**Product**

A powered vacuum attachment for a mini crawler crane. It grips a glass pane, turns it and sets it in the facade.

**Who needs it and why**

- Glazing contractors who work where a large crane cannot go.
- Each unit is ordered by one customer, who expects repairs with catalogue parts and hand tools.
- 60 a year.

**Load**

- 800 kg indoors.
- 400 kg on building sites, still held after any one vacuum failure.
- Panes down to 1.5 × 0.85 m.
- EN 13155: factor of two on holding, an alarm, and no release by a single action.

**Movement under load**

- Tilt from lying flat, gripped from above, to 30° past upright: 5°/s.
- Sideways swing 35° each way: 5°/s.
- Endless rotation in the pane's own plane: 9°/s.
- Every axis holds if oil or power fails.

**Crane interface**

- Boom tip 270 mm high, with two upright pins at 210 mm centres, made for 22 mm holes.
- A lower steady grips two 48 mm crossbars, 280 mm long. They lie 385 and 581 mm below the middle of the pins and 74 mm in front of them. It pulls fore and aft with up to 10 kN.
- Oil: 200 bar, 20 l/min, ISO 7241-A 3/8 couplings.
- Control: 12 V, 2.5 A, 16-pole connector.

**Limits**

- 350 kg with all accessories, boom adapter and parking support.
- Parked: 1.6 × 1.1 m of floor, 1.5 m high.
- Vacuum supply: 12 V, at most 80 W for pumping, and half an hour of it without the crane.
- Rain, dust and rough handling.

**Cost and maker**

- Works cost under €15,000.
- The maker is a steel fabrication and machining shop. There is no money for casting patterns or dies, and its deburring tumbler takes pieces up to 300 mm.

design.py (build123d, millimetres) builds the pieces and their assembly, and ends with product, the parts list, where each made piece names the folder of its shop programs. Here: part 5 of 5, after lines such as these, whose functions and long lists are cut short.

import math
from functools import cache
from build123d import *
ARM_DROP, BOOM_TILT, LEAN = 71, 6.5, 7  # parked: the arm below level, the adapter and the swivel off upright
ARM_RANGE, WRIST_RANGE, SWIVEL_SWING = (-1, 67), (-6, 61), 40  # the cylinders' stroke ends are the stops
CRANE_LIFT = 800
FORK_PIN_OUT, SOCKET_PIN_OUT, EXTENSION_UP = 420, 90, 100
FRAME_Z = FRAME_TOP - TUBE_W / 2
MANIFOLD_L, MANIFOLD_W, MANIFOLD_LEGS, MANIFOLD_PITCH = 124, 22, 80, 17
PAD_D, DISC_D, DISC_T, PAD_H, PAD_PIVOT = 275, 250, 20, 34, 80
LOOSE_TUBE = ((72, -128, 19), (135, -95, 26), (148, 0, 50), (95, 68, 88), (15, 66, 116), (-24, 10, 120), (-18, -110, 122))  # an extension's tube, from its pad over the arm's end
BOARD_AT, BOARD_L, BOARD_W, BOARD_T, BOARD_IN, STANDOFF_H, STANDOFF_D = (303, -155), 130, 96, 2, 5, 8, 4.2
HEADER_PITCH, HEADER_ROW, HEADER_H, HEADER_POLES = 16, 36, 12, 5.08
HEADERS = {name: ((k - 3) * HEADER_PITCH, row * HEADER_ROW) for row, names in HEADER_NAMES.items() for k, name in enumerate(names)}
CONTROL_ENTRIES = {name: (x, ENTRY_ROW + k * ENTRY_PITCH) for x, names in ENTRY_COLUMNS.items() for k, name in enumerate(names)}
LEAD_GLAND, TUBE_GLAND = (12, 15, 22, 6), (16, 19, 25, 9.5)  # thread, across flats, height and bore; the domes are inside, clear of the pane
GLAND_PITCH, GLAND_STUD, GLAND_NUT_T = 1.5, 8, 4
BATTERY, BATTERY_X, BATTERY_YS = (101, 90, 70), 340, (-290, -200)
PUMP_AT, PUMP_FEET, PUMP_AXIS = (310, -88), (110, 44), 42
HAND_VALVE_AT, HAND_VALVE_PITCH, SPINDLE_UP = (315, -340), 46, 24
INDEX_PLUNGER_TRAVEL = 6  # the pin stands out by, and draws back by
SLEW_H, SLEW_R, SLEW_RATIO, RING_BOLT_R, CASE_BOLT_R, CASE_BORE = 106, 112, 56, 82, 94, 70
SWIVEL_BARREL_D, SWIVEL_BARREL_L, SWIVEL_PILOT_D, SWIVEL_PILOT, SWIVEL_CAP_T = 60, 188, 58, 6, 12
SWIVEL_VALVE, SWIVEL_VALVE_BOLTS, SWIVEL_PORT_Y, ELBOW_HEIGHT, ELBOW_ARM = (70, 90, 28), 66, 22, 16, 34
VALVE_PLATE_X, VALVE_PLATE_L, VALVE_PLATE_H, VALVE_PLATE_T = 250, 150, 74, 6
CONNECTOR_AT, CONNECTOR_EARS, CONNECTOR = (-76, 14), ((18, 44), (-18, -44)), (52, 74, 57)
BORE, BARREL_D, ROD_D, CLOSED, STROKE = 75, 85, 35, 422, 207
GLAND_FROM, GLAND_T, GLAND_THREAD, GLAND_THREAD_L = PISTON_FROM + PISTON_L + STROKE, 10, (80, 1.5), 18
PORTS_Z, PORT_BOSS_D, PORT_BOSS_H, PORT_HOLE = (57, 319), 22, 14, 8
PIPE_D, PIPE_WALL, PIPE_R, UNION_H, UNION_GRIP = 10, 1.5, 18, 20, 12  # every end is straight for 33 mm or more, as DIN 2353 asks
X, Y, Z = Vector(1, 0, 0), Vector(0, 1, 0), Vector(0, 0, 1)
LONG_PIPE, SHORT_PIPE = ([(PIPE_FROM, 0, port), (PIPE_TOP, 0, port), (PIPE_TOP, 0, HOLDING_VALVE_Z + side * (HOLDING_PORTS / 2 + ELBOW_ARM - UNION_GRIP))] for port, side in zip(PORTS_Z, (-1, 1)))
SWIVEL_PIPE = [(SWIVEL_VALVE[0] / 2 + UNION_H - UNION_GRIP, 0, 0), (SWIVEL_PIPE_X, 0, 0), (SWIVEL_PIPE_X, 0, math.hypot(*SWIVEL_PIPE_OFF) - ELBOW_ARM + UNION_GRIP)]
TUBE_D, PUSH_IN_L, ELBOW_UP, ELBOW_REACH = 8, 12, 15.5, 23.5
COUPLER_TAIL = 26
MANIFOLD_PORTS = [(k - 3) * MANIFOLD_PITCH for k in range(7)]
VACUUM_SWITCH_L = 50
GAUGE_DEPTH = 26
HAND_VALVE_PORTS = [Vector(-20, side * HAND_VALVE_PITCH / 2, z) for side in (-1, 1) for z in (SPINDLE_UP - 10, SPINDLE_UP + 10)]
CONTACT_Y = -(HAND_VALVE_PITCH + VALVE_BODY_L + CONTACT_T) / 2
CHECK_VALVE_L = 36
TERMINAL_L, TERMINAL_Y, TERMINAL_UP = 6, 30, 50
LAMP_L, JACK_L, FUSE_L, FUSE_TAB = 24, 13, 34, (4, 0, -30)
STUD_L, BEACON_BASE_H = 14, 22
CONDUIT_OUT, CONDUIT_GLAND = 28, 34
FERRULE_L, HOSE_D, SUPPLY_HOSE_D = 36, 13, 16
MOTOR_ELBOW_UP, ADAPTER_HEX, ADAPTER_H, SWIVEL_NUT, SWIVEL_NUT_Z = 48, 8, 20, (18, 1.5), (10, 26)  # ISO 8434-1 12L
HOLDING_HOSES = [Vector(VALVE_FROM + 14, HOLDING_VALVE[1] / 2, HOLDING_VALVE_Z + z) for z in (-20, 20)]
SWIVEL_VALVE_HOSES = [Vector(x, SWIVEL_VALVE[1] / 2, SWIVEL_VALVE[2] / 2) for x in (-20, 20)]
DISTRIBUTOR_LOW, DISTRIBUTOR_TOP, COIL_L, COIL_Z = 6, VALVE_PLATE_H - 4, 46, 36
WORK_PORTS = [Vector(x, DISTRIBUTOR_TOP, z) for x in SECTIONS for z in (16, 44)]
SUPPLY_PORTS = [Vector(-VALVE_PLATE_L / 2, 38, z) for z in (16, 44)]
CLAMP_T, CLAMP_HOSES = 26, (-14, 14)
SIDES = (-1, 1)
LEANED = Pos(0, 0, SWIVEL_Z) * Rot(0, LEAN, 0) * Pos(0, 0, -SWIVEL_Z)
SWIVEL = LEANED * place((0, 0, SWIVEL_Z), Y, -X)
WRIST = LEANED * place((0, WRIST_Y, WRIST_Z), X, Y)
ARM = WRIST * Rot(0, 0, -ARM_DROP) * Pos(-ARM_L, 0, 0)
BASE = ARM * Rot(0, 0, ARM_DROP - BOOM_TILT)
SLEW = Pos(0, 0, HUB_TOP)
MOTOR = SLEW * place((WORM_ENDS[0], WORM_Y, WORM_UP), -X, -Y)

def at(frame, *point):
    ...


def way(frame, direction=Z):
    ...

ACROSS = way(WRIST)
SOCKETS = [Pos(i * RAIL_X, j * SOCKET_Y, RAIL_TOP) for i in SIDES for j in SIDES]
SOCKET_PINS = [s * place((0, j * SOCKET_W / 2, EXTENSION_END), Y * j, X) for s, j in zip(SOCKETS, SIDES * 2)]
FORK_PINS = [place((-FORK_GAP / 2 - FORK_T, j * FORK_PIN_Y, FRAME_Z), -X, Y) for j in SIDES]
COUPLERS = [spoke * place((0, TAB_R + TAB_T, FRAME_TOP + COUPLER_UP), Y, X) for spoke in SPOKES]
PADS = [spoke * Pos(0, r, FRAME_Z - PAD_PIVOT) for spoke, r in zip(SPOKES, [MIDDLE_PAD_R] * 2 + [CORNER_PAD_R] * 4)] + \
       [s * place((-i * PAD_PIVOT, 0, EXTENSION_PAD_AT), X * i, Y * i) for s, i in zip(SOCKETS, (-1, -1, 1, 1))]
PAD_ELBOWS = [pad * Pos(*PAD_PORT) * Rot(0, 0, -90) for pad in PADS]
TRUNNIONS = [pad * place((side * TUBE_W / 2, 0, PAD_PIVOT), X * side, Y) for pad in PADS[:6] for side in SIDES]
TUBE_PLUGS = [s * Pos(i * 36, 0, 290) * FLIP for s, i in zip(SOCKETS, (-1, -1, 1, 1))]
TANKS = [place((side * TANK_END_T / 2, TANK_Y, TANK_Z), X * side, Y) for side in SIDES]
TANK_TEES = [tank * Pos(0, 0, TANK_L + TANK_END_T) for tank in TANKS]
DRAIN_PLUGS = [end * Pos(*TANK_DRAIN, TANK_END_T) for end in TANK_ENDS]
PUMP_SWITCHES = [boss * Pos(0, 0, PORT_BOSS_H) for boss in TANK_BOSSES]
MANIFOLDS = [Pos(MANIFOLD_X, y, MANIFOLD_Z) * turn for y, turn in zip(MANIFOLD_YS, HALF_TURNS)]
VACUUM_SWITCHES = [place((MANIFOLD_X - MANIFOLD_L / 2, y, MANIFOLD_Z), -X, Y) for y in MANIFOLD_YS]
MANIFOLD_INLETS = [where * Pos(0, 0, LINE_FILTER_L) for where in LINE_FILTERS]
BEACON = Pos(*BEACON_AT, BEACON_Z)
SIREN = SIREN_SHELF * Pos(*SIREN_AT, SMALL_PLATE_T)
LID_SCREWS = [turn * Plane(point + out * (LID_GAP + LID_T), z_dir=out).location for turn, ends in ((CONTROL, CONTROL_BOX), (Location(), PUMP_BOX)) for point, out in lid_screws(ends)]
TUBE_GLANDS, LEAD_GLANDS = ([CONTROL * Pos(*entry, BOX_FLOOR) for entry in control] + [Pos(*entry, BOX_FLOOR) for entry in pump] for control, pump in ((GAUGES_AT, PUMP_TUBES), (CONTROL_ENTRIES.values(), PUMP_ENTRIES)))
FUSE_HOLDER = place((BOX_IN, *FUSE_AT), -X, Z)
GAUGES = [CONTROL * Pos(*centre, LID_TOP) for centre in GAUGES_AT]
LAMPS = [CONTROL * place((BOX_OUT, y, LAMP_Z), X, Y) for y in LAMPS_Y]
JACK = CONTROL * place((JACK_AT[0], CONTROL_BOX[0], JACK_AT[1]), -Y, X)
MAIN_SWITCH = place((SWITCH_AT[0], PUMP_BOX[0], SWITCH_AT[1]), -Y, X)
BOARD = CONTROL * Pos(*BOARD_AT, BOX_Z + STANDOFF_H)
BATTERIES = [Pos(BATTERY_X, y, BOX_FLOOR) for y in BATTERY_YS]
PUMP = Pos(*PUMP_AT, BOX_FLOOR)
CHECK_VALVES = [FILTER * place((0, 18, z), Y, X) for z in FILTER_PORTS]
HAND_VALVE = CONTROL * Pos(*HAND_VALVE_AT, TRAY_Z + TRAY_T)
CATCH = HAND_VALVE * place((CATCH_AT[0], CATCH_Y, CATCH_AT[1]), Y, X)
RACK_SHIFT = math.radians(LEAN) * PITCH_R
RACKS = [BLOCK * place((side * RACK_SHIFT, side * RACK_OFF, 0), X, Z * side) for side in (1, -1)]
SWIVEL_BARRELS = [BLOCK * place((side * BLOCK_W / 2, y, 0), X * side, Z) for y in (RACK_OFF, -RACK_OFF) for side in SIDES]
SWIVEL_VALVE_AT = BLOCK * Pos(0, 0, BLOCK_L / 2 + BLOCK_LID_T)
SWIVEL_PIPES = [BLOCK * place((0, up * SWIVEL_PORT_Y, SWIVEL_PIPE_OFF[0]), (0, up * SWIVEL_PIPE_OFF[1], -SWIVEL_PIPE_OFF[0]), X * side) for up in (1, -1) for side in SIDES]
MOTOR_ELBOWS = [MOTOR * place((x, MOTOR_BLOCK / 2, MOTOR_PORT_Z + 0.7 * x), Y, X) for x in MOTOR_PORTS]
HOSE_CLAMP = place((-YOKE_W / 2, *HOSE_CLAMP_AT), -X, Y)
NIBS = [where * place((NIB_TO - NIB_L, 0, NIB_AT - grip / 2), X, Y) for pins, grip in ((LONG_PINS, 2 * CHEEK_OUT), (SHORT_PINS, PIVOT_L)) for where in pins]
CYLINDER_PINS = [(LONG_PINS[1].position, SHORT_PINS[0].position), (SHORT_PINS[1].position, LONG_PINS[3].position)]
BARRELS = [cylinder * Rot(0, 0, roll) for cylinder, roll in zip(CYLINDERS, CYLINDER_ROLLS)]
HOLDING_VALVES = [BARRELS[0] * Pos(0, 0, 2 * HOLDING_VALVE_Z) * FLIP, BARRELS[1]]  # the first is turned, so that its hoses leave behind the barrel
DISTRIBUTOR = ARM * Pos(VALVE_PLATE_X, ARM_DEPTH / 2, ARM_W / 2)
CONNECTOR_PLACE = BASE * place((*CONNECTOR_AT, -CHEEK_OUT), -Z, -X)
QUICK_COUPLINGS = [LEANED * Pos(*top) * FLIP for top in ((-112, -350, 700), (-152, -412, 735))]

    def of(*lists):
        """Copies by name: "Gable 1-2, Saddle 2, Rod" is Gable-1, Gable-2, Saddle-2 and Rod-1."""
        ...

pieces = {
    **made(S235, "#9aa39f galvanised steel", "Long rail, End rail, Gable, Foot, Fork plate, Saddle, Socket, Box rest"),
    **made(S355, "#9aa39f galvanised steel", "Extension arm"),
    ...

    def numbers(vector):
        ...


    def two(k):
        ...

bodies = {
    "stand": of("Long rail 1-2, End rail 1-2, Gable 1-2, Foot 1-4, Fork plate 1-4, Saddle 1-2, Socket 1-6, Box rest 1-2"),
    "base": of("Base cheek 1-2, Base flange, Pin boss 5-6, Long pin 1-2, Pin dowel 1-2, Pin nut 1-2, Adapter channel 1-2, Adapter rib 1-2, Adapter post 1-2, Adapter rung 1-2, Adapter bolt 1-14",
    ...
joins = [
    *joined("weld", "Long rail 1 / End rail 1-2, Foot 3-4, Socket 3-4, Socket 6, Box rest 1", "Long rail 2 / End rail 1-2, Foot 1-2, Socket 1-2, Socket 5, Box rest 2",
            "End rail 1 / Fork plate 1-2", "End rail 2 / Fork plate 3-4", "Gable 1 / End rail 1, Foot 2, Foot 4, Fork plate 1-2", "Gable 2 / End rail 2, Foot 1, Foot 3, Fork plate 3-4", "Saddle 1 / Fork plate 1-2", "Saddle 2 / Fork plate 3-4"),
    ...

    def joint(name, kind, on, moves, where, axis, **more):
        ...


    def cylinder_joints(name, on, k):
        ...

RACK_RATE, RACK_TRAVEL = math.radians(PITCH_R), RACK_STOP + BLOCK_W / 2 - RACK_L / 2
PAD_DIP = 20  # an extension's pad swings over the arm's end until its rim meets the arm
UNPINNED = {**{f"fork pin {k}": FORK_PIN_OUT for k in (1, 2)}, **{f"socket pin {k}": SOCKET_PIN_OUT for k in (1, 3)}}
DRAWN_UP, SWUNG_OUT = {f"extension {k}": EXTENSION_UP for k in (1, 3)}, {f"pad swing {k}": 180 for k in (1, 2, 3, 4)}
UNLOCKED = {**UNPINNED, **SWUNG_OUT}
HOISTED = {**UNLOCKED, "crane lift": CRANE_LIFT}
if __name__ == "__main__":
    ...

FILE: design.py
    joints = [
        *[joint(f"socket pin {k}", "slide", "stand", f"socket pin {k}", where.position, way(where), range=[0, SOCKET_PIN_OUT], loose=True) for k, where in enumerate(SOCKET_PINS, 1)],
        # At work the extensions slide into the diagonals, where the sockets' detent pins lock them, and their plugs go into the couplers
        *[joint(f"extension {k}", "slide", "stand", f"extension {k}", where.position, Z, range=[0, EXTENSION_UP], loose=True, after={f"socket pin {k}": SOCKET_PIN_OUT}) for k, where in enumerate(SOCKETS, 1)],
        *[joint(f"fork pin {k}", "slide", "stand", f"fork pin {k}", where.position, way(where), range=[0, FORK_PIN_OUT], loose=True) for k, where in enumerate(FORK_PINS, 1)],
        *[joint(f"pad swing {k}", "hinge", f"extension {k}", f"extension pad {k}", at(pad, 0, 0, PAD_PIVOT), way(pad, X), range=[-PAD_DIP, 180 + PAD_DIP],
                holds_by=[f"Pad bracket-{2 * k + 12}", f"Extension arm-{k}"], after={**UNPINNED, **DRAWN_UP} if k % 2 else {}) for k, pad in enumerate(PADS[6:], 1)],
        joint("crane lift", "slide", "stand", "base", BASE.position, Z, range=[0, CRANE_LIFT], loose=True, after=UNLOCKED),  # the crane takes the head out of its stand
        joint("arm tilt", "hinge", "base", "arm", BASE.position, ACROSS, range=ARM_RANGE, after=HOISTED),
        joint("wrist tilt", "hinge", "arm", "wrist", WRIST.position, ACROSS, range=WRIST_RANGE, after=HOISTED),
        joint("side swivel", "hinge", "wrist", "yoke", SWIVEL.position, Y, range=[LEAN - SWIVEL_SWING, LEAN + SWIVEL_SWING], after=HOISTED),
        joint("pane rotation", "hinge", "yoke", "frame", SLEW.position, Z, after=HOISTED),
        *cylinder_joints("arm", "base", 0), *cylinder_joints("wrist", "arm", 1),
        *[joint(name, "slide", "yoke", name, where.position, X * side, range=[-RACK_TRAVEL - RACK_SHIFT, RACK_TRAVEL - RACK_SHIFT]) for name, where, side in zip(("upper rack", "lower rack"), RACKS, (1, -1))],
        *[joint(f"coupling {k}", "ball", "arm", f"coupling {k}", where.position, way(where), slack=True) for k, where in enumerate(QUICK_COUPLINGS, 1)],  # parked, they hang on their hoses; at work they are plugged into the boom's tip
        joint("worm", "hinge", "yoke", "worm", MOTOR.position, X),
        # Letting go takes two hands: one holds the catch out against its spring, the other turns the lever.
        joint("catch", "slide", "frame", "catch pin", CATCH.position, way(CATCH), range=[0, INDEX_PLUNGER_TRAVEL]),
        joint("release", "hinge", "frame", "valve lever", at(HAND_VALVE, 0, 0, SPINDLE_UP), -Y, range=[0, 90], holds_by=["Catch pin-1", "Valve lever-1"], after={"catch": INDEX_PLUNGER_TRAVEL}),
    ]
    loops = [{"between": ["arm rod", "arm"], "at": numbers(CYLINDER_PINS[0][1]), "axis": numbers(ACROSS)},
             {"between": ["wrist rod", "wrist"], "at": numbers(CYLINDER_PINS[1][1]), "axis": numbers(ACROSS)}]
    couples = [{"follows": "upper rack", "drive": "side swivel", "ratio": -RACK_RATE, "between": ["Rack piston-1", "Pinion-1"]},
               {"follows": "lower rack", "drive": "side swivel", "ratio": -RACK_RATE, "between": ["Rack piston-2", "Pinion-1"]},
               {"follows": "worm", "drive": "pane rotation", "ratio": SLEW_RATIO, "between": ["Worm-1", "Slewing ring-1"], "unit": True}]

    # The crane gives 200 bar; rated figures are at 180 bar, at the shortest crank arm; the rotation's are at the motor's 140 bar.
    drives = [{"joint": "arm tilt", "by": ["Barrel-1", "Piston-1"], "rated": 11900, "peak": 13200, "speed": 5, "brake": True},
              {"joint": "wrist tilt", "by": ["Barrel-2", "Piston-2"], "rated": 8700, "peak": 9700, "speed": 5, "brake": True},
              {"joint": "side swivel", "by": ["Swivel barrel-1", "Rack piston-1"], "rated": 2970, "peak": 3300, "speed": 5, "brake": True},
              {"joint": "pane rotation", "by": ["Rotation motor-1", "Motor shaft-1"], "rated": 1500, "peak": 1950, "speed": 9, "brake": True}]

    def cable(kind, start, *points):
        """From one port to another. Between them stand points (x, y, z) and passages, on the body that was named last."""
        (body, first), (last_body, last) = start, points[-1]
        through = [(body, first.position, way(first))]
        for point in points[:-1]:
            if isinstance(point, str):
                body = point
            else:
                through += [(body, *end) for end in point] if isinstance(point, list) else [(body, Vector(point), None)]
        through.append((last_body, last.position, -way(last)))
        chords = [(b[1] - a[1]).normalized() for a, b in zip(through, through[1:])]
        return {"d": kind[0], "finish": kind[1], "through": [[name, numbers(spot), numbers(heading or (chords[k - 1] + chords[k]).normalized())] for k, (name, spot, heading) in enumerate(through)]}

    def port(frame, point=(0, 0, 0), direction=Z, body="frame"):
        """Where a line ends, and the way it leaves."""
        return body, Plane(at(frame, point), z_dir=way(frame, direction)).location

    def passage(frame, start, end):
        """A straight run through a bushing or clamp."""
        return [(at(frame, point), way(frame, (end - start).normalized())) for point in (start, end)]

    def into_box(gland, aside=0):
        height = (TUBE_GLAND if gland in TUBE_GLANDS else LEAD_GLAND)[2]
        return passage(gland, Vector(aside, 0, -GLAND_STUD), Vector(aside, 0, height))

    def out_of_box(gland, aside=0):
        return [(spot, -heading) for spot, heading in reversed(into_box(gland, aside))]

    SUPPLY_HOSE, HOSE, CONDUIT = (SUPPLY_HOSE_D, "black rubber"), (HOSE_D, "black rubber"), (18, "black plastic")
    RED_TUBE, BLUE_TUBE, GREY_TUBE = (TUBE_D, "#e0404a plastic"), (TUBE_D, "#1593d6 plastic"), (TUBE_D, "dark grey plastic")
    RED_WIRE, BLACK_WIRE = (3, "red plastic"), (3, "black plastic")  # 2.5 mm2; a pair fills one gland, with a two-hole insert
    LEAD, SIGNAL, TAIL = (6, "black rubber"), (5, "black rubber"), (4, "dark grey plastic")  # 2 x 1.5 mm2 for the pump's current; 2 x 0.75 mm2 for the rest
    supply = [port(DISTRIBUTOR, p - X * UNION_H, -X, "arm") for p in SUPPLY_PORTS]
    work = [port(DISTRIBUTOR, p + Y * UNION_H, Y, "arm") for p in WORK_PORTS]
    quick = [port(where, Z * (FERRULE_L - 2), -Z, f"coupling {k}") for k, where in enumerate(QUICK_COUPLINGS, 1)]
    holding = [port(where, p + Y * UNION_H, Y, body) for where, body in zip(HOLDING_VALVES, ("arm barrel", "wrist barrel")) for p in HOLDING_HOSES]
    swivel = [port(SWIVEL_VALVE_AT, p + Y * UNION_H, Y, "yoke") for p in SWIVEL_VALVE_HOSES]
    clamp = [passage(HOSE_CLAMP, Vector(-13, y, CLAMP_T / 2), Vector(13, y, CLAMP_T / 2)) for y in CLAMP_HOSES]
    motor = [port(where, (ELBOW_ARM + FERRULE_L, 0, MOTOR_ELBOW_UP), X, "yoke") for where in MOTOR_ELBOWS]
    pad = [port(where, (ELBOW_REACH, 0, ELBOW_UP), X, "frame" if k < 6 else f"extension pad {k - 5}") for k, where in enumerate(PAD_ELBOWS)]
    tail = [port(where, -Z * COUPLER_TAIL, -Z) for where in COUPLERS]
    red, blue = ([port(where, (x, MANIFOLD_W / 2 + PUSH_IN_L, 0), Y) for x in MANIFOLD_PORTS] for where in MANIFOLDS)
    inlet = [port(where, Z * (6 + PUSH_IN_L)) for where in MANIFOLD_INLETS]
    tank = [port(where, (side * ELBOW_REACH, 0, ELBOW_UP), X * side) for where in TANK_TEES for side in SIDES]
    valve = [port(HAND_VALVE, p - X * PUSH_IN_L, -X) for p in HAND_VALVE_PORTS]
    check = [port(where, Z * CHECK_VALVE_L) for where in CHECK_VALVES]
    gauge = [port(where, -Z * (GAUGE_DEPTH + PUSH_IN_L), -Z) for where in GAUGES]
    rise, drop = [into_box(where) for where in TUBE_GLANDS[:2]], [out_of_box(where) for where in TUBE_GLANDS[2:]]
    entry, exits = dict(zip(CONTROL_ENTRIES, LEAD_GLANDS)), LEAD_GLANDS[len(CONTROL_ENTRIES):]
    pole = [port(where, (-BATTERY[0] / 2 - TERMINAL_L, side * TERMINAL_Y, TERMINAL_UP), -X) for where in BATTERIES for side in SIDES]

    def header(name, pin=0):
        return port(BOARD, Vector(*HEADERS[name], BOARD_T + HEADER_H) + X * pin * HEADER_POLES / 2)

    # Oil: the crane's circuit, 200 bar and 20 l/min, comes by two quick couplings to the distributor, which has a section for each axis.
    # Its restrictors set the speeds, and its port reliefs keep the rotation motor to 140 bar.
    # Crane rail: 12 V 2.5 A by the multipole connector and its conduit to the coil of the chosen section. The crane's stop buttons cut this rail and the oil; the holding valves and the worm then hold, and the vacuum stays.
    # Battery rail: two 12 V 4.5 Ah in parallel, by the 15 A fuse beside them to the relay board and the main switch; there it parts into two branches.
    # Pump, 10 A fuse: the switch on either reservoir closes at -0.74 bar and pulls in a 30 A relay, which starts the pump (7 A, 30 A at the start); at -0.79 bar it stops, wherever the lever stands.
    # Monitor, 2 A fuse: the manifolds' switches lie in series and are closed only beyond -0.7 bar; they hold in the relay that lights the ready lamp. A leak, a broken lead or a dead coil drops it,
    # and its rest contact feeds the warning lamp, the beacon (0.25 A) and the siren (0.1 A). The valve's contact mutes the siren only while the lever is at "release". The battery lamp flashes under 11.5 V.
    # A 13.8 V mains charger, which shows the charge itself, feeds the batteries by the charge socket and a diode. There are no encoders: the head is steered by eye.
    # Tubes and leads are tied to the frame about every 200 mm; the cable ties are left undrawn
    cables = [
        # Oil
        cable(SUPPLY_HOSE, supply[0], (153, -273, 1137), (151, -302, 1220), (62, -348, 1265), (-16, -351, 1199), (-40, -357, 1107), (-68, -351, 907), quick[0]),
        cable(SUPPLY_HOSE, supply[1], (178, -287, 1131), (152, -321, 1219), (85, -358, 1243), (-23, -375, 1232), (-61, -379, 1102), (-103, -406, 919), quick[1]),
        cable(HOSE, work[6], (118, -85, 922), (139, -27, 941), (176, -16, 995), (176, -69, 1040), holding[2]),
        cable(HOSE, work[7], (175, -68, 915), (215, -42, 948), (224, -55, 997), (192, -82, 1026), holding[3]),
        cable(HOSE, work[5], (193, -95, 962), (274, -122, 931), (240, -282, 848), "arm barrel", (139, -424, 783), (57, -473, 780), holding[1]),
        cable(HOSE, work[4], (166, -94, 978), (256, -116, 953), (249, -269, 870), "arm barrel", (153, -433, 825), (62, -492, 783), holding[0]),
        cable(HOSE, work[3], (213, -120, 1007), (301, -162, 971), (298, -276, 818), (242, -332, 670), "yoke", (154, -416, 679), (53, -522, 753), (16, -557, 686), swivel[1]),
        cable(HOSE, work[2], (181, -104, 1026), (291, -147, 1011), (298, -279, 858), (224, -355, 705), "yoke", (118, -417, 707), (10, -500, 747), (-11, -556, 696), swivel[0]),
        cable(HOSE, work[1], (211, -138, 1050), (281, -186, 1046), (212, -334, 909), (116, -403, 756), "yoke", (18, -424, 695), (-70, -400, 672), (-126, -378, 624), (-144, -380, 521), (-140, -346, 471), clamp[0], (-146, -120, 458), motor[0]),
        cable(HOSE, work[0], (182, -120, 1067), (265, -181, 1066), (186, -318, 925), (138, -443, 758), "yoke", (22, -453, 687), (-82, -439, 671), (-146, -436, 616), (-154, -411, 505), (-141, -353, 442), clamp[1], (-164, -129, 445), motor[1]),
        cable(CONDUIT, port(CONNECTOR_PLACE, (0, -CONNECTOR[1] / 2 - CONDUIT_GLAND, CONDUIT_OUT), -Y, "base"), (-36, -478, 1044), (-8, -508, 955), (90, -515, 927), (166, -494, 1003), (182, -434, 1108), "arm", (184, -366, 1115), (180, -315, 1067), port(DISTRIBUTOR, (5 - VALVE_PLATE_L / 2, DISTRIBUTOR_LOW - COIL_L / 2, COIL_Z + 24), -X, "arm")),
        # Vacuum: pump, check valve, reservoir, hand valve, line filter and manifold of each circuit, then its gauge, pads and couplers.
        # Each extension is plugged into the circuit that its tube's corner pad isn't on: toward +x by its own tube's coupler, toward -x by the stub's. The two that are parked toward -x change ends for work, so that their lines' colours fit. So either circuit alone holds both ends of the pane.
        cable(GREY_TUBE, check[1], (263, -14, 274), (244, -11, 264), drop[1], (236, 0, 190), (231, 25, 182), (216, 66, 202), tank[2]),
        cable(GREY_TUBE, check[0], (261, -40, 273), (244, -40, 264), drop[0], (229, -43, 192), (207, -47, 182), (135, -44, 200), (17, 3, 192), (-120, 8, 202), (-194, 54, 205), tank[0]),
        cable(GREY_TUBE, tank[1], (-202, 229, 216), (-210, 286, 241), (-242, 312, 261), valve[2]),
        cable(GREY_TUBE, tank[3], (174, 217, 214), (-1, 229, 228), (-127, 292, 228), (-206, 361, 243), valve[0]),
        cable(RED_TUBE, valve[3], (-228, 302, 280), (-190, 252, 251), (-181, 190, 243), (-180, 108, 242), (-150, 63, 227), (-66, 34, 223), (28, 25, 219), (37, -30, 222), inlet[0]),
        cable(BLUE_TUBE, valve[1], (-232, 352, 283), (-181, 300, 261), (-168, 222, 238), (-171, 122, 243), (-142, 76, 231), (-40, 60, 231), (32, 26, 230), (48, -40, 227), (34, -98, 225), inlet[1]),
        cable(RED_TUBE, red[0], (-172, 14, 204), (-215, 36, 186), (-251, 38, 183), (-271, 40, 194), rise[1], gauge[1]),
        cable(BLUE_TUBE, blue[6], (-178, -174, 217), (-229, -170, 198), (-258, -110, 185), (-268, -3, 195), (-277, 54, 182), (-278, 80, 192), rise[0], gauge[0]),
        cable(RED_TUBE, red[1], (-147, 30, 234), (-152, 96, 246), (-150, 166, 240), (-134, 240, 227), (-116, 331, 212), pad[2]),
        cable(RED_TUBE, red[2], (-110, 17, 212), (-19, 19, 197), (80, 29, 210), (148, 95, 239), (152, 172, 240), (126, 198, 220), (65, 202, 209), pad[0]),
        cable(RED_TUBE, red[6], (-38, 11, 209), (13, 0, 201), (58, -26, 210), (68, -130, 227), (99, -289, 215), (125, -381, 209), pad[5]),
        cable(RED_TUBE, red[3], (-129, 27, 230), (-143, 81, 243), (-139, 161, 243), (-146, 217, 246), (-166, 272, 267), (-183, 347, 310), (-198, 437, 316), tail[2]),
        cable(RED_TUBE, red[4], (-73, 24, 230), (30, 59, 244), (122, 108, 251), (141, 212, 239), (162, 269, 255), (183, 327, 293), (188, 385, 314), (201, 447, 317), tail[3]),
        cable(RED_TUBE, red[5], (-55, 22, 230), (13, 18, 244), (50, -70, 239), (47, -206, 245), (39, -293, 298), (12, -391, 314), (1, -480, 315), tail[1]),
        cable(BLUE_TUBE, blue[5], (-152, -190, 223), (-186, -272, 213), (-209, -350, 208), pad[4]),
        cable(BLUE_TUBE, blue[2], (-70, -192, 207), pad[1]),
        cable(BLUE_TUBE, blue[0], (-31, -176, 222), (55, -144, 215), (126, -18, 221), (178, 90, 238), (166, 169, 239), (171, 250, 222), (195, 330, 209), pad[3]),
        cable(BLUE_TUBE, blue[4], (-125, -189, 225), (-98, -295, 238), (-101, -347, 281), (-134, -388, 309), (-192, -447, 316), tail[4]),
        cable(BLUE_TUBE, blue[3], (-87, -188, 226), (18, -232, 235), (83, -290, 264), (134, -371, 306), (192, -442, 315), tail[5]),
        cable(BLUE_TUBE, blue[1], (-52, -202, 215), (56, -170, 202), (150, -29, 219), (194, 104, 244), (175, 192, 246), (114, 248, 224), (61, 278, 255), (34, 314, 297), (17, 365, 314), (2, 470, 316), tail[0]),
        *[cable(colour, pad[k + 6], *[at(PADS[k + 6], point) for point in LOOSE_TUBE[:3]], f"extension {k + 1}", *[at(PADS[k + 6], point) for point in LOOSE_TUBE[3:]],
                port(TUBE_PLUGS[k], Z * (PUSH_IN_L - 1), -Z, f"extension {k + 1}")) for k, colour in enumerate((BLUE_TUBE, RED_TUBE) * 2)],
        # Battery rail
        cable(BLACK_WIRE, pole[0], (261, -310, 269), (248, -276, 266), (260, -241, 269), pole[2]),
        cable(RED_WIRE, pole[1], (262, -251, 275), (249, -215, 285), (259, -181, 278), pole[3]),
        cable(RED_WIRE, pole[3], (248, -181, 275), (254, -211, 281), (279, -245, 266), port(FUSE_HOLDER, FUSE_TAB, -Z)),
        cable(RED_WIRE, port(FUSE_HOLDER, -Z * FUSE_L, -Z), (276, -242, 258), (265, -213, 268), out_of_box(exits[0], 1.5), (228, -191, 188), (134, -120, 193), (2, -35, 190), (-149, 29, 194), (-225, 69, 186), into_box(entry["battery"], 1.5), (-250, 99, 268), header("battery", 1)),
        cable(BLACK_WIRE, pole[2], (258, -222, 270), out_of_box(exits[0], -1.5), (221, -192, 187), (133, -124, 191), (-6, -33, 186), (-161, 25, 195), (-220, 66, 188), into_box(entry["battery"], -1.5), (-244, 102, 270), header("battery", -1)),
        cable(LEAD, port(MAIN_SWITCH, -Z * 25, -Z), (255, -321, 265), (255, -309, 256), out_of_box(exits[1]), (246, -299, 192), (197, -255, 183), (130, -110, 184), (0, -20, 183), (-161, 28, 183), (-225, 54, 188), into_box(entry["switch"]), (-253, 90, 280), header("switch")),
        cable(LEAD, port(PUMP, (-66, -31, PUMP_AXIS), -Y), (241, -154, 262), out_of_box(exits[2]), (231, -156, 191), (166, -84, 194), (13, -12, 194), (-170, 12, 184), (-226, 32, 191), into_box(entry["pump"]), (-246, 71, 282), (-269, 108, 280), header("pump")),
        cable(SIGNAL, port(PUMP_SWITCHES[0], Z * VACUUM_SWITCH_L), (-59, 10, 202), (-144, 54, 204), (-228, 81, 194), (-296, 86, 190), into_box(entry["red tank"]), (-311, 89, 256), (-308, 101, 261), (-305, 114, 255), header("red tank")),
        cable(SIGNAL, port(PUMP_SWITCHES[1], Z * VACUUM_SWITCH_L), (20, 5, 209), (-60, 0, 207), (-160, 55, 193), (-241, 104, 182), (-321, 91, 189), into_box(entry["blue tank"]), (-335, 89, 258), (-328, 102, 264), (-322, 114, 258), header("blue tank")),
        cable(SIGNAL, port(SIREN, -Z * STUD_L, -Z), (-216, -309, 242), (-240, -199, 220), (-283, -49, 194), (-320, 20, 186), into_box(entry["siren"]), (-342, 90, 278), header("siren")),
        cable(SIGNAL, port(BEACON, -Z * STUD_L, -Z), (-100, -419, 229), (-171, -310, 222), (-247, -194, 213), (-298, -50, 189), (-326, 0, 182), into_box(entry["beacon"]), (-350, 78, 290), header("beacon")),
        cable(SIGNAL, port(VACUUM_SWITCHES[0], Z * VACUUM_SWITCH_L), (-266, -43, 216), (-297, 14, 185), into_box(entry["red pads"]), (-311, 89, 286), (-298, 170, 290), header("red pads")),
        cable(SIGNAL, port(VACUUM_SWITCHES[1], Z * VACUUM_SWITCH_L), (-280, -94, 223), (-319, -17, 186), into_box(entry["blue pads"]), (-318, 75, 293), (-308, 161, 289), header("blue pads")),
        cable(SIGNAL, port(HAND_VALVE, (-24, CONTACT_Y, SPINDLE_UP), -X), (-235, 369, 262), (-215, 290, 228), (-232, 159, 203), (-239, 52, 185), into_box(entry["lever"]), (-234, 55, 296), (-259, 157, 272), header("lever")),
        cable(TAIL, port(LAMPS[2], -Z * LAMP_L, -Z), (-354, 107, 249), (-333, 133, 265), (-331, 157, 272), header("flat battery")),
        cable(TAIL, port(LAMPS[1], -Z * LAMP_L, -Z), (-357, 80, 252), (-358, 120, 280), (-344, 166, 279), header("warning")),
        cable(TAIL, port(LAMPS[0], -Z * LAMP_L, -Z), (-360, 139, 249), (-347, 165, 263), header("ready")),
        cable(TAIL, port(JACK, -Z * JACK_L, -Z), (-383, 179, 263), (-366, 174, 257), header("charger")),
    ]

    def put(names, direction=Z, travel=80, **more):
        return {"put": [names] if names[0] == "@" else of(names), "from": numbers(direction), "travel": travel, **more}

    def via(names, *moves):
        """Several straight moves, from the place outward."""
        return {"put": of(names), "path": [numbers(move) for move in moves]}

    def build(name, steps, direction=Z, travel=80):
        """A group that is built aside and then put in."""
        return [{"group": name, "steps": steps}, put("@" + name, direction, travel)]

    def each(name, places, travel=80, first=1):
        """Copies that come in along their own z."""
        return [put(f"{name} {k}", way(where), travel) for k, where in enumerate(places, first)]

    def fixed_pad_steps(k):
        across = way(PADS[k - 1], X)
        hangers = [put(f"{name} {copy}", across * side, 15) for copy, side in ((2 * k - 1, -1), (2 * k, 1)) for name in ("Pad bracket", "Pad washer", "Trunnion bolt")]
        return [*hangers, *build(f"pad {k}", [put(f"Pad disc {k}, Pad lip {k}"), put(f"Pad buffer {k}"), put(f"Pad elbow {k}")], -Z, 120),
                put(f"Pad screw {4 * k - 3}-{4 * k}", Z, 24), put(f"Pad cover {k}", -Z, in_place="opened")]

    def extension_pad_steps(k):
        up, across = way(PADS[k - 1]), way(PADS[k - 1], X)
        return [*build(f"pad {k}", [put(f"Pad disc {k}, Pad lip {k}"), put(f"Pad bracket {two(k)}", up), put(f"Pad screw {4 * k - 3}-{4 * k}", up), put(f"Pad elbow {k}", up), put(f"Pad cover {k}", -up, in_place="opened")], -up, 120),
                put(f"Pad bolt {k - 6}", -across, 90), put(f"Pad nut {k - 6}", across, 25)]

    def cylinder_steps(k):
        along, out = way(BARRELS[k - 1]), way(BARRELS[k - 1], X)
        return [*build(f"barrel {k}", [put(f"Barrel {k}"), put(f"Port boss {two(k)}, Valve pad {k}", out), put(f"Barrel cap {k}", -along), put(f"Cylinder eye {k}", -along),
                                       put(f"Pivot bush {2 * k + 3}", -ACROSS), put(f"Pivot bush {2 * k + 4}", ACROSS)]),
                *build(f"rod {k}", [put(f"Rod {k}"), put(f"Cylinder eye {k + 2}", along), put(f"Pivot bush {2 * k + 7}", -ACROSS), put(f"Pivot bush {2 * k + 8}", ACROSS),
                                    *build(f"gland {k}", [put(f"Gland {k}"), put(f"Rod seal {k}", along), put(f"Wiper {k}", along),
                                                          put(f"Back-up ring {k}", -along, in_place="opened"), put(f"Gland O-ring {k}", -along)], -along, 360),
                                    put(f"Piston O-ring {k}", -along),
                                    *build(f"piston {k}", [put(f"Piston {k}"), put(f"Piston seal {k}", along), put(f"Guide ring {two(k)}", along, in_place="wound")], -along),
                                    put(f"Piston nut {k}", -along)], along, 340),
                put(f"Holding valve {k}", out), put(f"Valve screw {two(k)}", out), put(f"Pipe union {two(k)}", out),
                *[step for pipe, elbow, side in ((f"Long pipe {k}", 2 * k + 3, -1), (f"Short pipe {k}", 2 * k + 4, 1))
                  for step in build(f"cylinder line {elbow - 4}", [put(f"Pipe elbow {elbow}"), put(pipe, along * side)], out, 40)]]

    def pin_steps(pin, k, side=1):
        return [*build(f"pivot pin {k}", [put(pin), put(f"Pin dowel {k}", way(NIBS[k - 1]), 15)], -ACROSS * side, 170), put(f"Pin nut {k}", ACROSS * side, 25)]

    LEAN_UP, ARM_BACK, BOOM_BACK = way(LEANED), way(ARM, Y), way(BASE, -X)
    stand_steps = [put("Long rail 1-2"), put("End rail 1-2"), put("Gable 1", Y), put("Gable 2", -Y), put("Foot 1-2", -X), put("Foot 3-4", X),
                   put("Fork plate 1-4", Z, 150), put("Saddle 1-2"), put("Socket 1-6, Box rest 1-2")]
    frame_steps = [put("Hub plate"), put("Hub rim"), put("Stub tube 1-2, Diagonal tube 1-4", -Z), *each("Pad trunnion", TRUNNIONS, 10), put("Hub band 1-2", -Z), put("Hub tie 1-2", -Z), put("Brace 1-4"), put("Coupler tab 1-6"), put("Beacon plate, Siren plate"),
                   *build("reservoir", [put("Tank wall"), *each("Tank tube", TANKS), *each("Tank end", TANKS), put("Tank boss 1-2", -Y)], -Z, 150), put("Control box", -X), put("Pump box", X)]
    slewing_steps = [put("Slewing ring, Slewing balls, Slewing case, Slewing seal, Worm, Worm bearing 1-2, Worm cap"), put("Ring bolt 1-8", -Z, 130),
                     put("Rotation motor, Motor plug, Motor shaft", -X), put("Motor screw 1-2", -X, 35), put("Motor adapter 1-2"), put("Hose elbow 1"), put("Hose elbow 2")]
    yoke_steps = [put("Yoke floor"), put("Yoke front, Yoke rear"), put("Yoke side 1", -X), put("Yoke side 2", X), put("Yoke deck", Z, 220), put("Front boss", Y), put("Rear boss", -Y),
                  put("Front bush", Y), put("Rear bush", -Y), put("Centring ring", Z, 30)]
    wrist_steps = [put("Wrist cheek 1"), put("Front bulkhead, Rear bulkhead, Pin boss 7", ACROSS), put("Wrist deck", ACROSS), *build("second wrist cheek", [put("Wrist cheek 2"), put("Pin boss 8", -ACROSS)], ACROSS),
                   put("Front hub", Y), put("Rear hub", -Y), put("Front thrust washer", Y, 10), put("Rear thrust washer", -Y, 10)]  # the washers stick in their recesses with grease
    swivel_steps = [put("Swivel shaft", -Y, 620), put("Set screw", LEAN_UP), *build("rack housing", [put("Swivel block"), put("Rack sleeve 1-2", X, 130)], -Y, 100),
                    put("Rack piston 1-2", X, 260), put("Rack seal 1, Rack seal 3", X), put("Rack seal 2, Rack seal 4", -X),
                    put("Pinion", -Y), put("End washer", -Y), put("Pinion bolt", -Y), put("Swivel lid", -Y), put("Grease nipple", -Y), put("Block screw 1-6", -Y, 120),
                    *[step for k, where in enumerate(SWIVEL_BARRELS, 1) for step in (
                        *build(f"swivel barrel {k}", [put(f"Swivel barrel {k}"), put(f"Swivel flange {k}", -way(where)), put(f"Swivel cap {k}", way(where), 120)], way(where), 120),
                        put(f"Flange screw {4 * k - 3}-{4 * k}", way(where), 30))],
                    put("Swivel valve", -Y), put("Swivel valve screw 1-2", -Y),
                    *[step for k, where in enumerate(SWIVEL_PIPES, 1) for step in build(f"swivel line {k}", [put(f"Pipe elbow {k}"), put(f"Swivel pipe {k}", -way(where))], way(where, X), 40)],
                    put("Hose clamp", -X), put("Clamp screw", -X), put("Side buffer", -ACROSS), put("Buffer screw", -ACROSS)]
    arm_steps = [put("Arm cheek 1"), put("Arm web 1-2", ACROSS), put("Arm cheek 2", ACROSS), put("Pivot tube 1-2", ACROSS, 130), put("Pin boss 1, Pin boss 3", -ACROSS), put("Pin boss 2, Pin boss 4", ACROSS),
                 put("Valve plate 1-2", ARM_BACK), put("Pivot bush 1, Pivot bush 3", -ACROSS), put("Pivot bush 2, Pivot bush 4", ACROSS),
                 put("Distributor, Solenoid coils", ACROSS), put("Distributor screw 1-4", ACROSS, 90), put("Distributor nut 1-4", -ACROSS, 20),
                 *build("arm cylinder", cylinder_steps(1), -ARM_BACK, 200), *pin_steps("Short pin 1", 5)]
    base_steps = [put("Base flange"), put("Base cheek 1-2", -BOOM_BACK), put("Pin boss 5", ACROSS, 20), put("Pin boss 6", -ACROSS, 20), put("Connector, Connector cap", -ACROSS), put("Connector screw 1-2", -ACROSS, 20)]
    adapter_steps = [put("Adapter channel 1"), put("Adapter rib 1-2", BOOM_BACK), put("Adapter post 1", -ACROSS), put("Adapter post 2", ACROSS), put("Adapter channel 2", BOOM_BACK, 130), put("Adapter rung 1-2", BOOM_BACK)]
    vacuum_steps = [*each("Drain plug", DRAIN_PLUGS, 20), *each("Tank tee", TANK_TEES, 20), put("Pump switch 1-2", -Y, 20),
                    *each("Coupler", COUPLERS, 30), *[put(f"Coupler nut {k}", -way(where), 30) for k, where in enumerate(COUPLERS, 1)],
                    *build("manifolds", [put("Manifold 1-2"), put("Line filter 1, Filter bowl 1", X), put("Line filter 2, Filter bowl 2", X), put("Manifold inlet 1-2", X), put("Vacuum switch 1-2", -X)], -Z, 100), put("Manifold screw 1-4", -Z, 100)]
    box_steps = [put("Standoff 1-4", -Z), put("Relay board", Z, 100), put("Board screw 1-4", Z, 100),
                 *build("release valve", [put("Valve tray"), put("Catch lug"), put("Hand valve, Valve lever, Lever grip, Valve contact"), put("Foot screw 5-6", -Z), put("Catch body, Catch pin", way(CATCH), 30)], -X, 200),
                 put("Box screw 1-2", Y, 20), via("Box nut 1-2", -Y * 15, Z * 100), put("Tube gland 1-4, Cable gland 1-13", Z, 110), put("Tube gland nut 1-4, Cable gland nut 1-13", -Z, 12),
                 put("Ready lamp, Warning lamp, Battery lamp", -X), put("Panel nut 1-3", X, 30),
                 put("Fuse holder", -X, 36), put("Panel nut 4", X, 40),
                 put("Charge socket", Y), put("Socket nut", -Y, 15), put("Main switch", -Y),
                 *build("pump", [put("Vacuum pump"), put("Filter", Y), put("Check valve 1-2", way(CHECK_VALVES[0]))], Z, 110), put("Foot screw 1-4", -Z, 20),
                 put("Battery 1", Z, 110), put("Battery 2", Z, 110), put("Battery strap", Z, 110), put("Box screw 3-4", -Z, 20), put("Box nut 3-4", Z, 100),
                 *build("gauge lid", [put("Control lid"), put("Control gasket", -Z), put("Gauge case 1, Gauge dial 1"), put("Gauge case 2, Gauge dial 2"), put("Gauge nut 1-2", -Z)], Z, 60),
                 *build("sealed lid", [put("Pump lid"), put("Pump gasket", -Z)], Z, 40), *each("Lid screw", LID_SCREWS, 12),
                 put("Beacon base, Beacon lens"), put("Siren"), put("Thin nut 1-2", -Z, 20)]
    head_steps = [*build("pad frame", frame_steps), *box_steps, *slewing_steps, *vacuum_steps, *[step for k in range(1, 7) for step in fixed_pad_steps(k)],
                  *build("yoke", yoke_steps), via("Yoke screw 2-3", Z * 40, Y * 30, Z * 220), put("Yoke screw 1, Yoke screw 4-8", Z, 260), *build("wrist bracket", wrist_steps, Z, 200), *swivel_steps,
                  *build("arm", arm_steps, LEAN_UP, 150), *pin_steps("Long pin 3", 3, -1), *build("base bracket", base_steps, BOOM_BACK, 200), *pin_steps("Long pin 1", 1), *pin_steps("Long pin 2", 2),
                  *build("wrist cylinder", cylinder_steps(2), ARM_BACK, 200), *pin_steps("Short pin 2", 6), *pin_steps("Long pin 4", 4),
                  *build("adapter", adapter_steps, BOOM_BACK, 200), put("Adapter bolt 1-14", BOOM_BACK, 30), put("Quick coupling 1-2", -X)]
    order = [*build("stand", stand_steps), *build("head", head_steps, Z, 400), *each("Fork pin", FORK_PINS, 100),
             *[step for k in (1, 2, 3, 4) for step in build(f"extension {k}", [put(f"Extension arm {k}"), *extension_pad_steps(k + 6), put(f"Tube plug {k}")], Z, 100)], *each("Socket pin", SOCKET_PINS, 90)]

    PAD_FACE = FRAME_Z - PAD_PIVOT - PAD_H
    flows = [{"of": "hydraulic oil", "bar": 200, "in": numbers(at(barrel, Vector(pipe[-1]) + Z * side * 5)), "out": numbers(at(barrel, BORE / 2 - 8, 0, z)), "bore": 5}
             for barrel in BARRELS for pipe, side, z in ((LONG_PIPE, -1, PORTS_Z[0] - 8), (SHORT_PIPE, 1, GLAND_FROM - 1))] + \
            [{"of": "hydraulic oil", "bar": 200, "in": numbers(at(pipe, Vector(SWIVEL_PIPE[0]) + X * 5)), "out": numbers(at(barrel, 18, 0, SWIVEL_BARREL_L - 20)), "bore": 5}
             for pipe, barrel in zip(SWIVEL_PIPES, SWIVEL_BARRELS)]
    product = {
        "name": "Hydraulic vacuum glass manipulator, 800 kg", "yearly": 60, "part_of": "mini crawler crane",
        "pieces": pieces, "bodies": bodies, "joins": joins, "joints": joints, "loops": loops, "couples": couples, "drives": drives, "cables": cables, "order": order,
        "tools": [{"on": "Hub plate-1", "at": [0, 0, PAD_FACE], "payload_kg": 800}],
        "show": [{"move": UNPINNED, "seconds": 0.3}, {"move": DRAWN_UP, "seconds": 0.2}, {"move": SWUNG_OUT, "seconds": 0.5}, {"move": {"crane lift": CRANE_LIFT, **dict.fromkeys(DRAWN_UP, 0)}, "seconds": 0.7},
                 {"move": {"arm tilt": 45, "wrist tilt": 45, "socket pin 1": 0, "socket pin 3": 0}, "seconds": 1.1},
                 {"move": {"side swivel": LEAN + SWIVEL_SWING}, "seconds": 0.5}, {"move": {"side swivel": LEAN - SWIVEL_SWING}, "seconds": 0.8},
                 {"move": {"side swivel": LEAN, "pane rotation": 180}, "seconds": 1.2}, {"move": {"arm tilt": ARM_RANGE[1], "wrist tilt": WRIST_RANGE[1]}, "seconds": 0.7},
                 {"move": {"catch": INDEX_PLUNGER_TRAVEL}, "seconds": 0.2}, {"move": {"release": 90}, "seconds": 0.3}],
        "spec": {"grams": 315000, "volts": 12, "watts": 80,
                 "loads": [{"in": copy, "bar": 200} for copy in of("Barrel 1-2, Swivel barrel 1-4")], "flows": flows},
    }
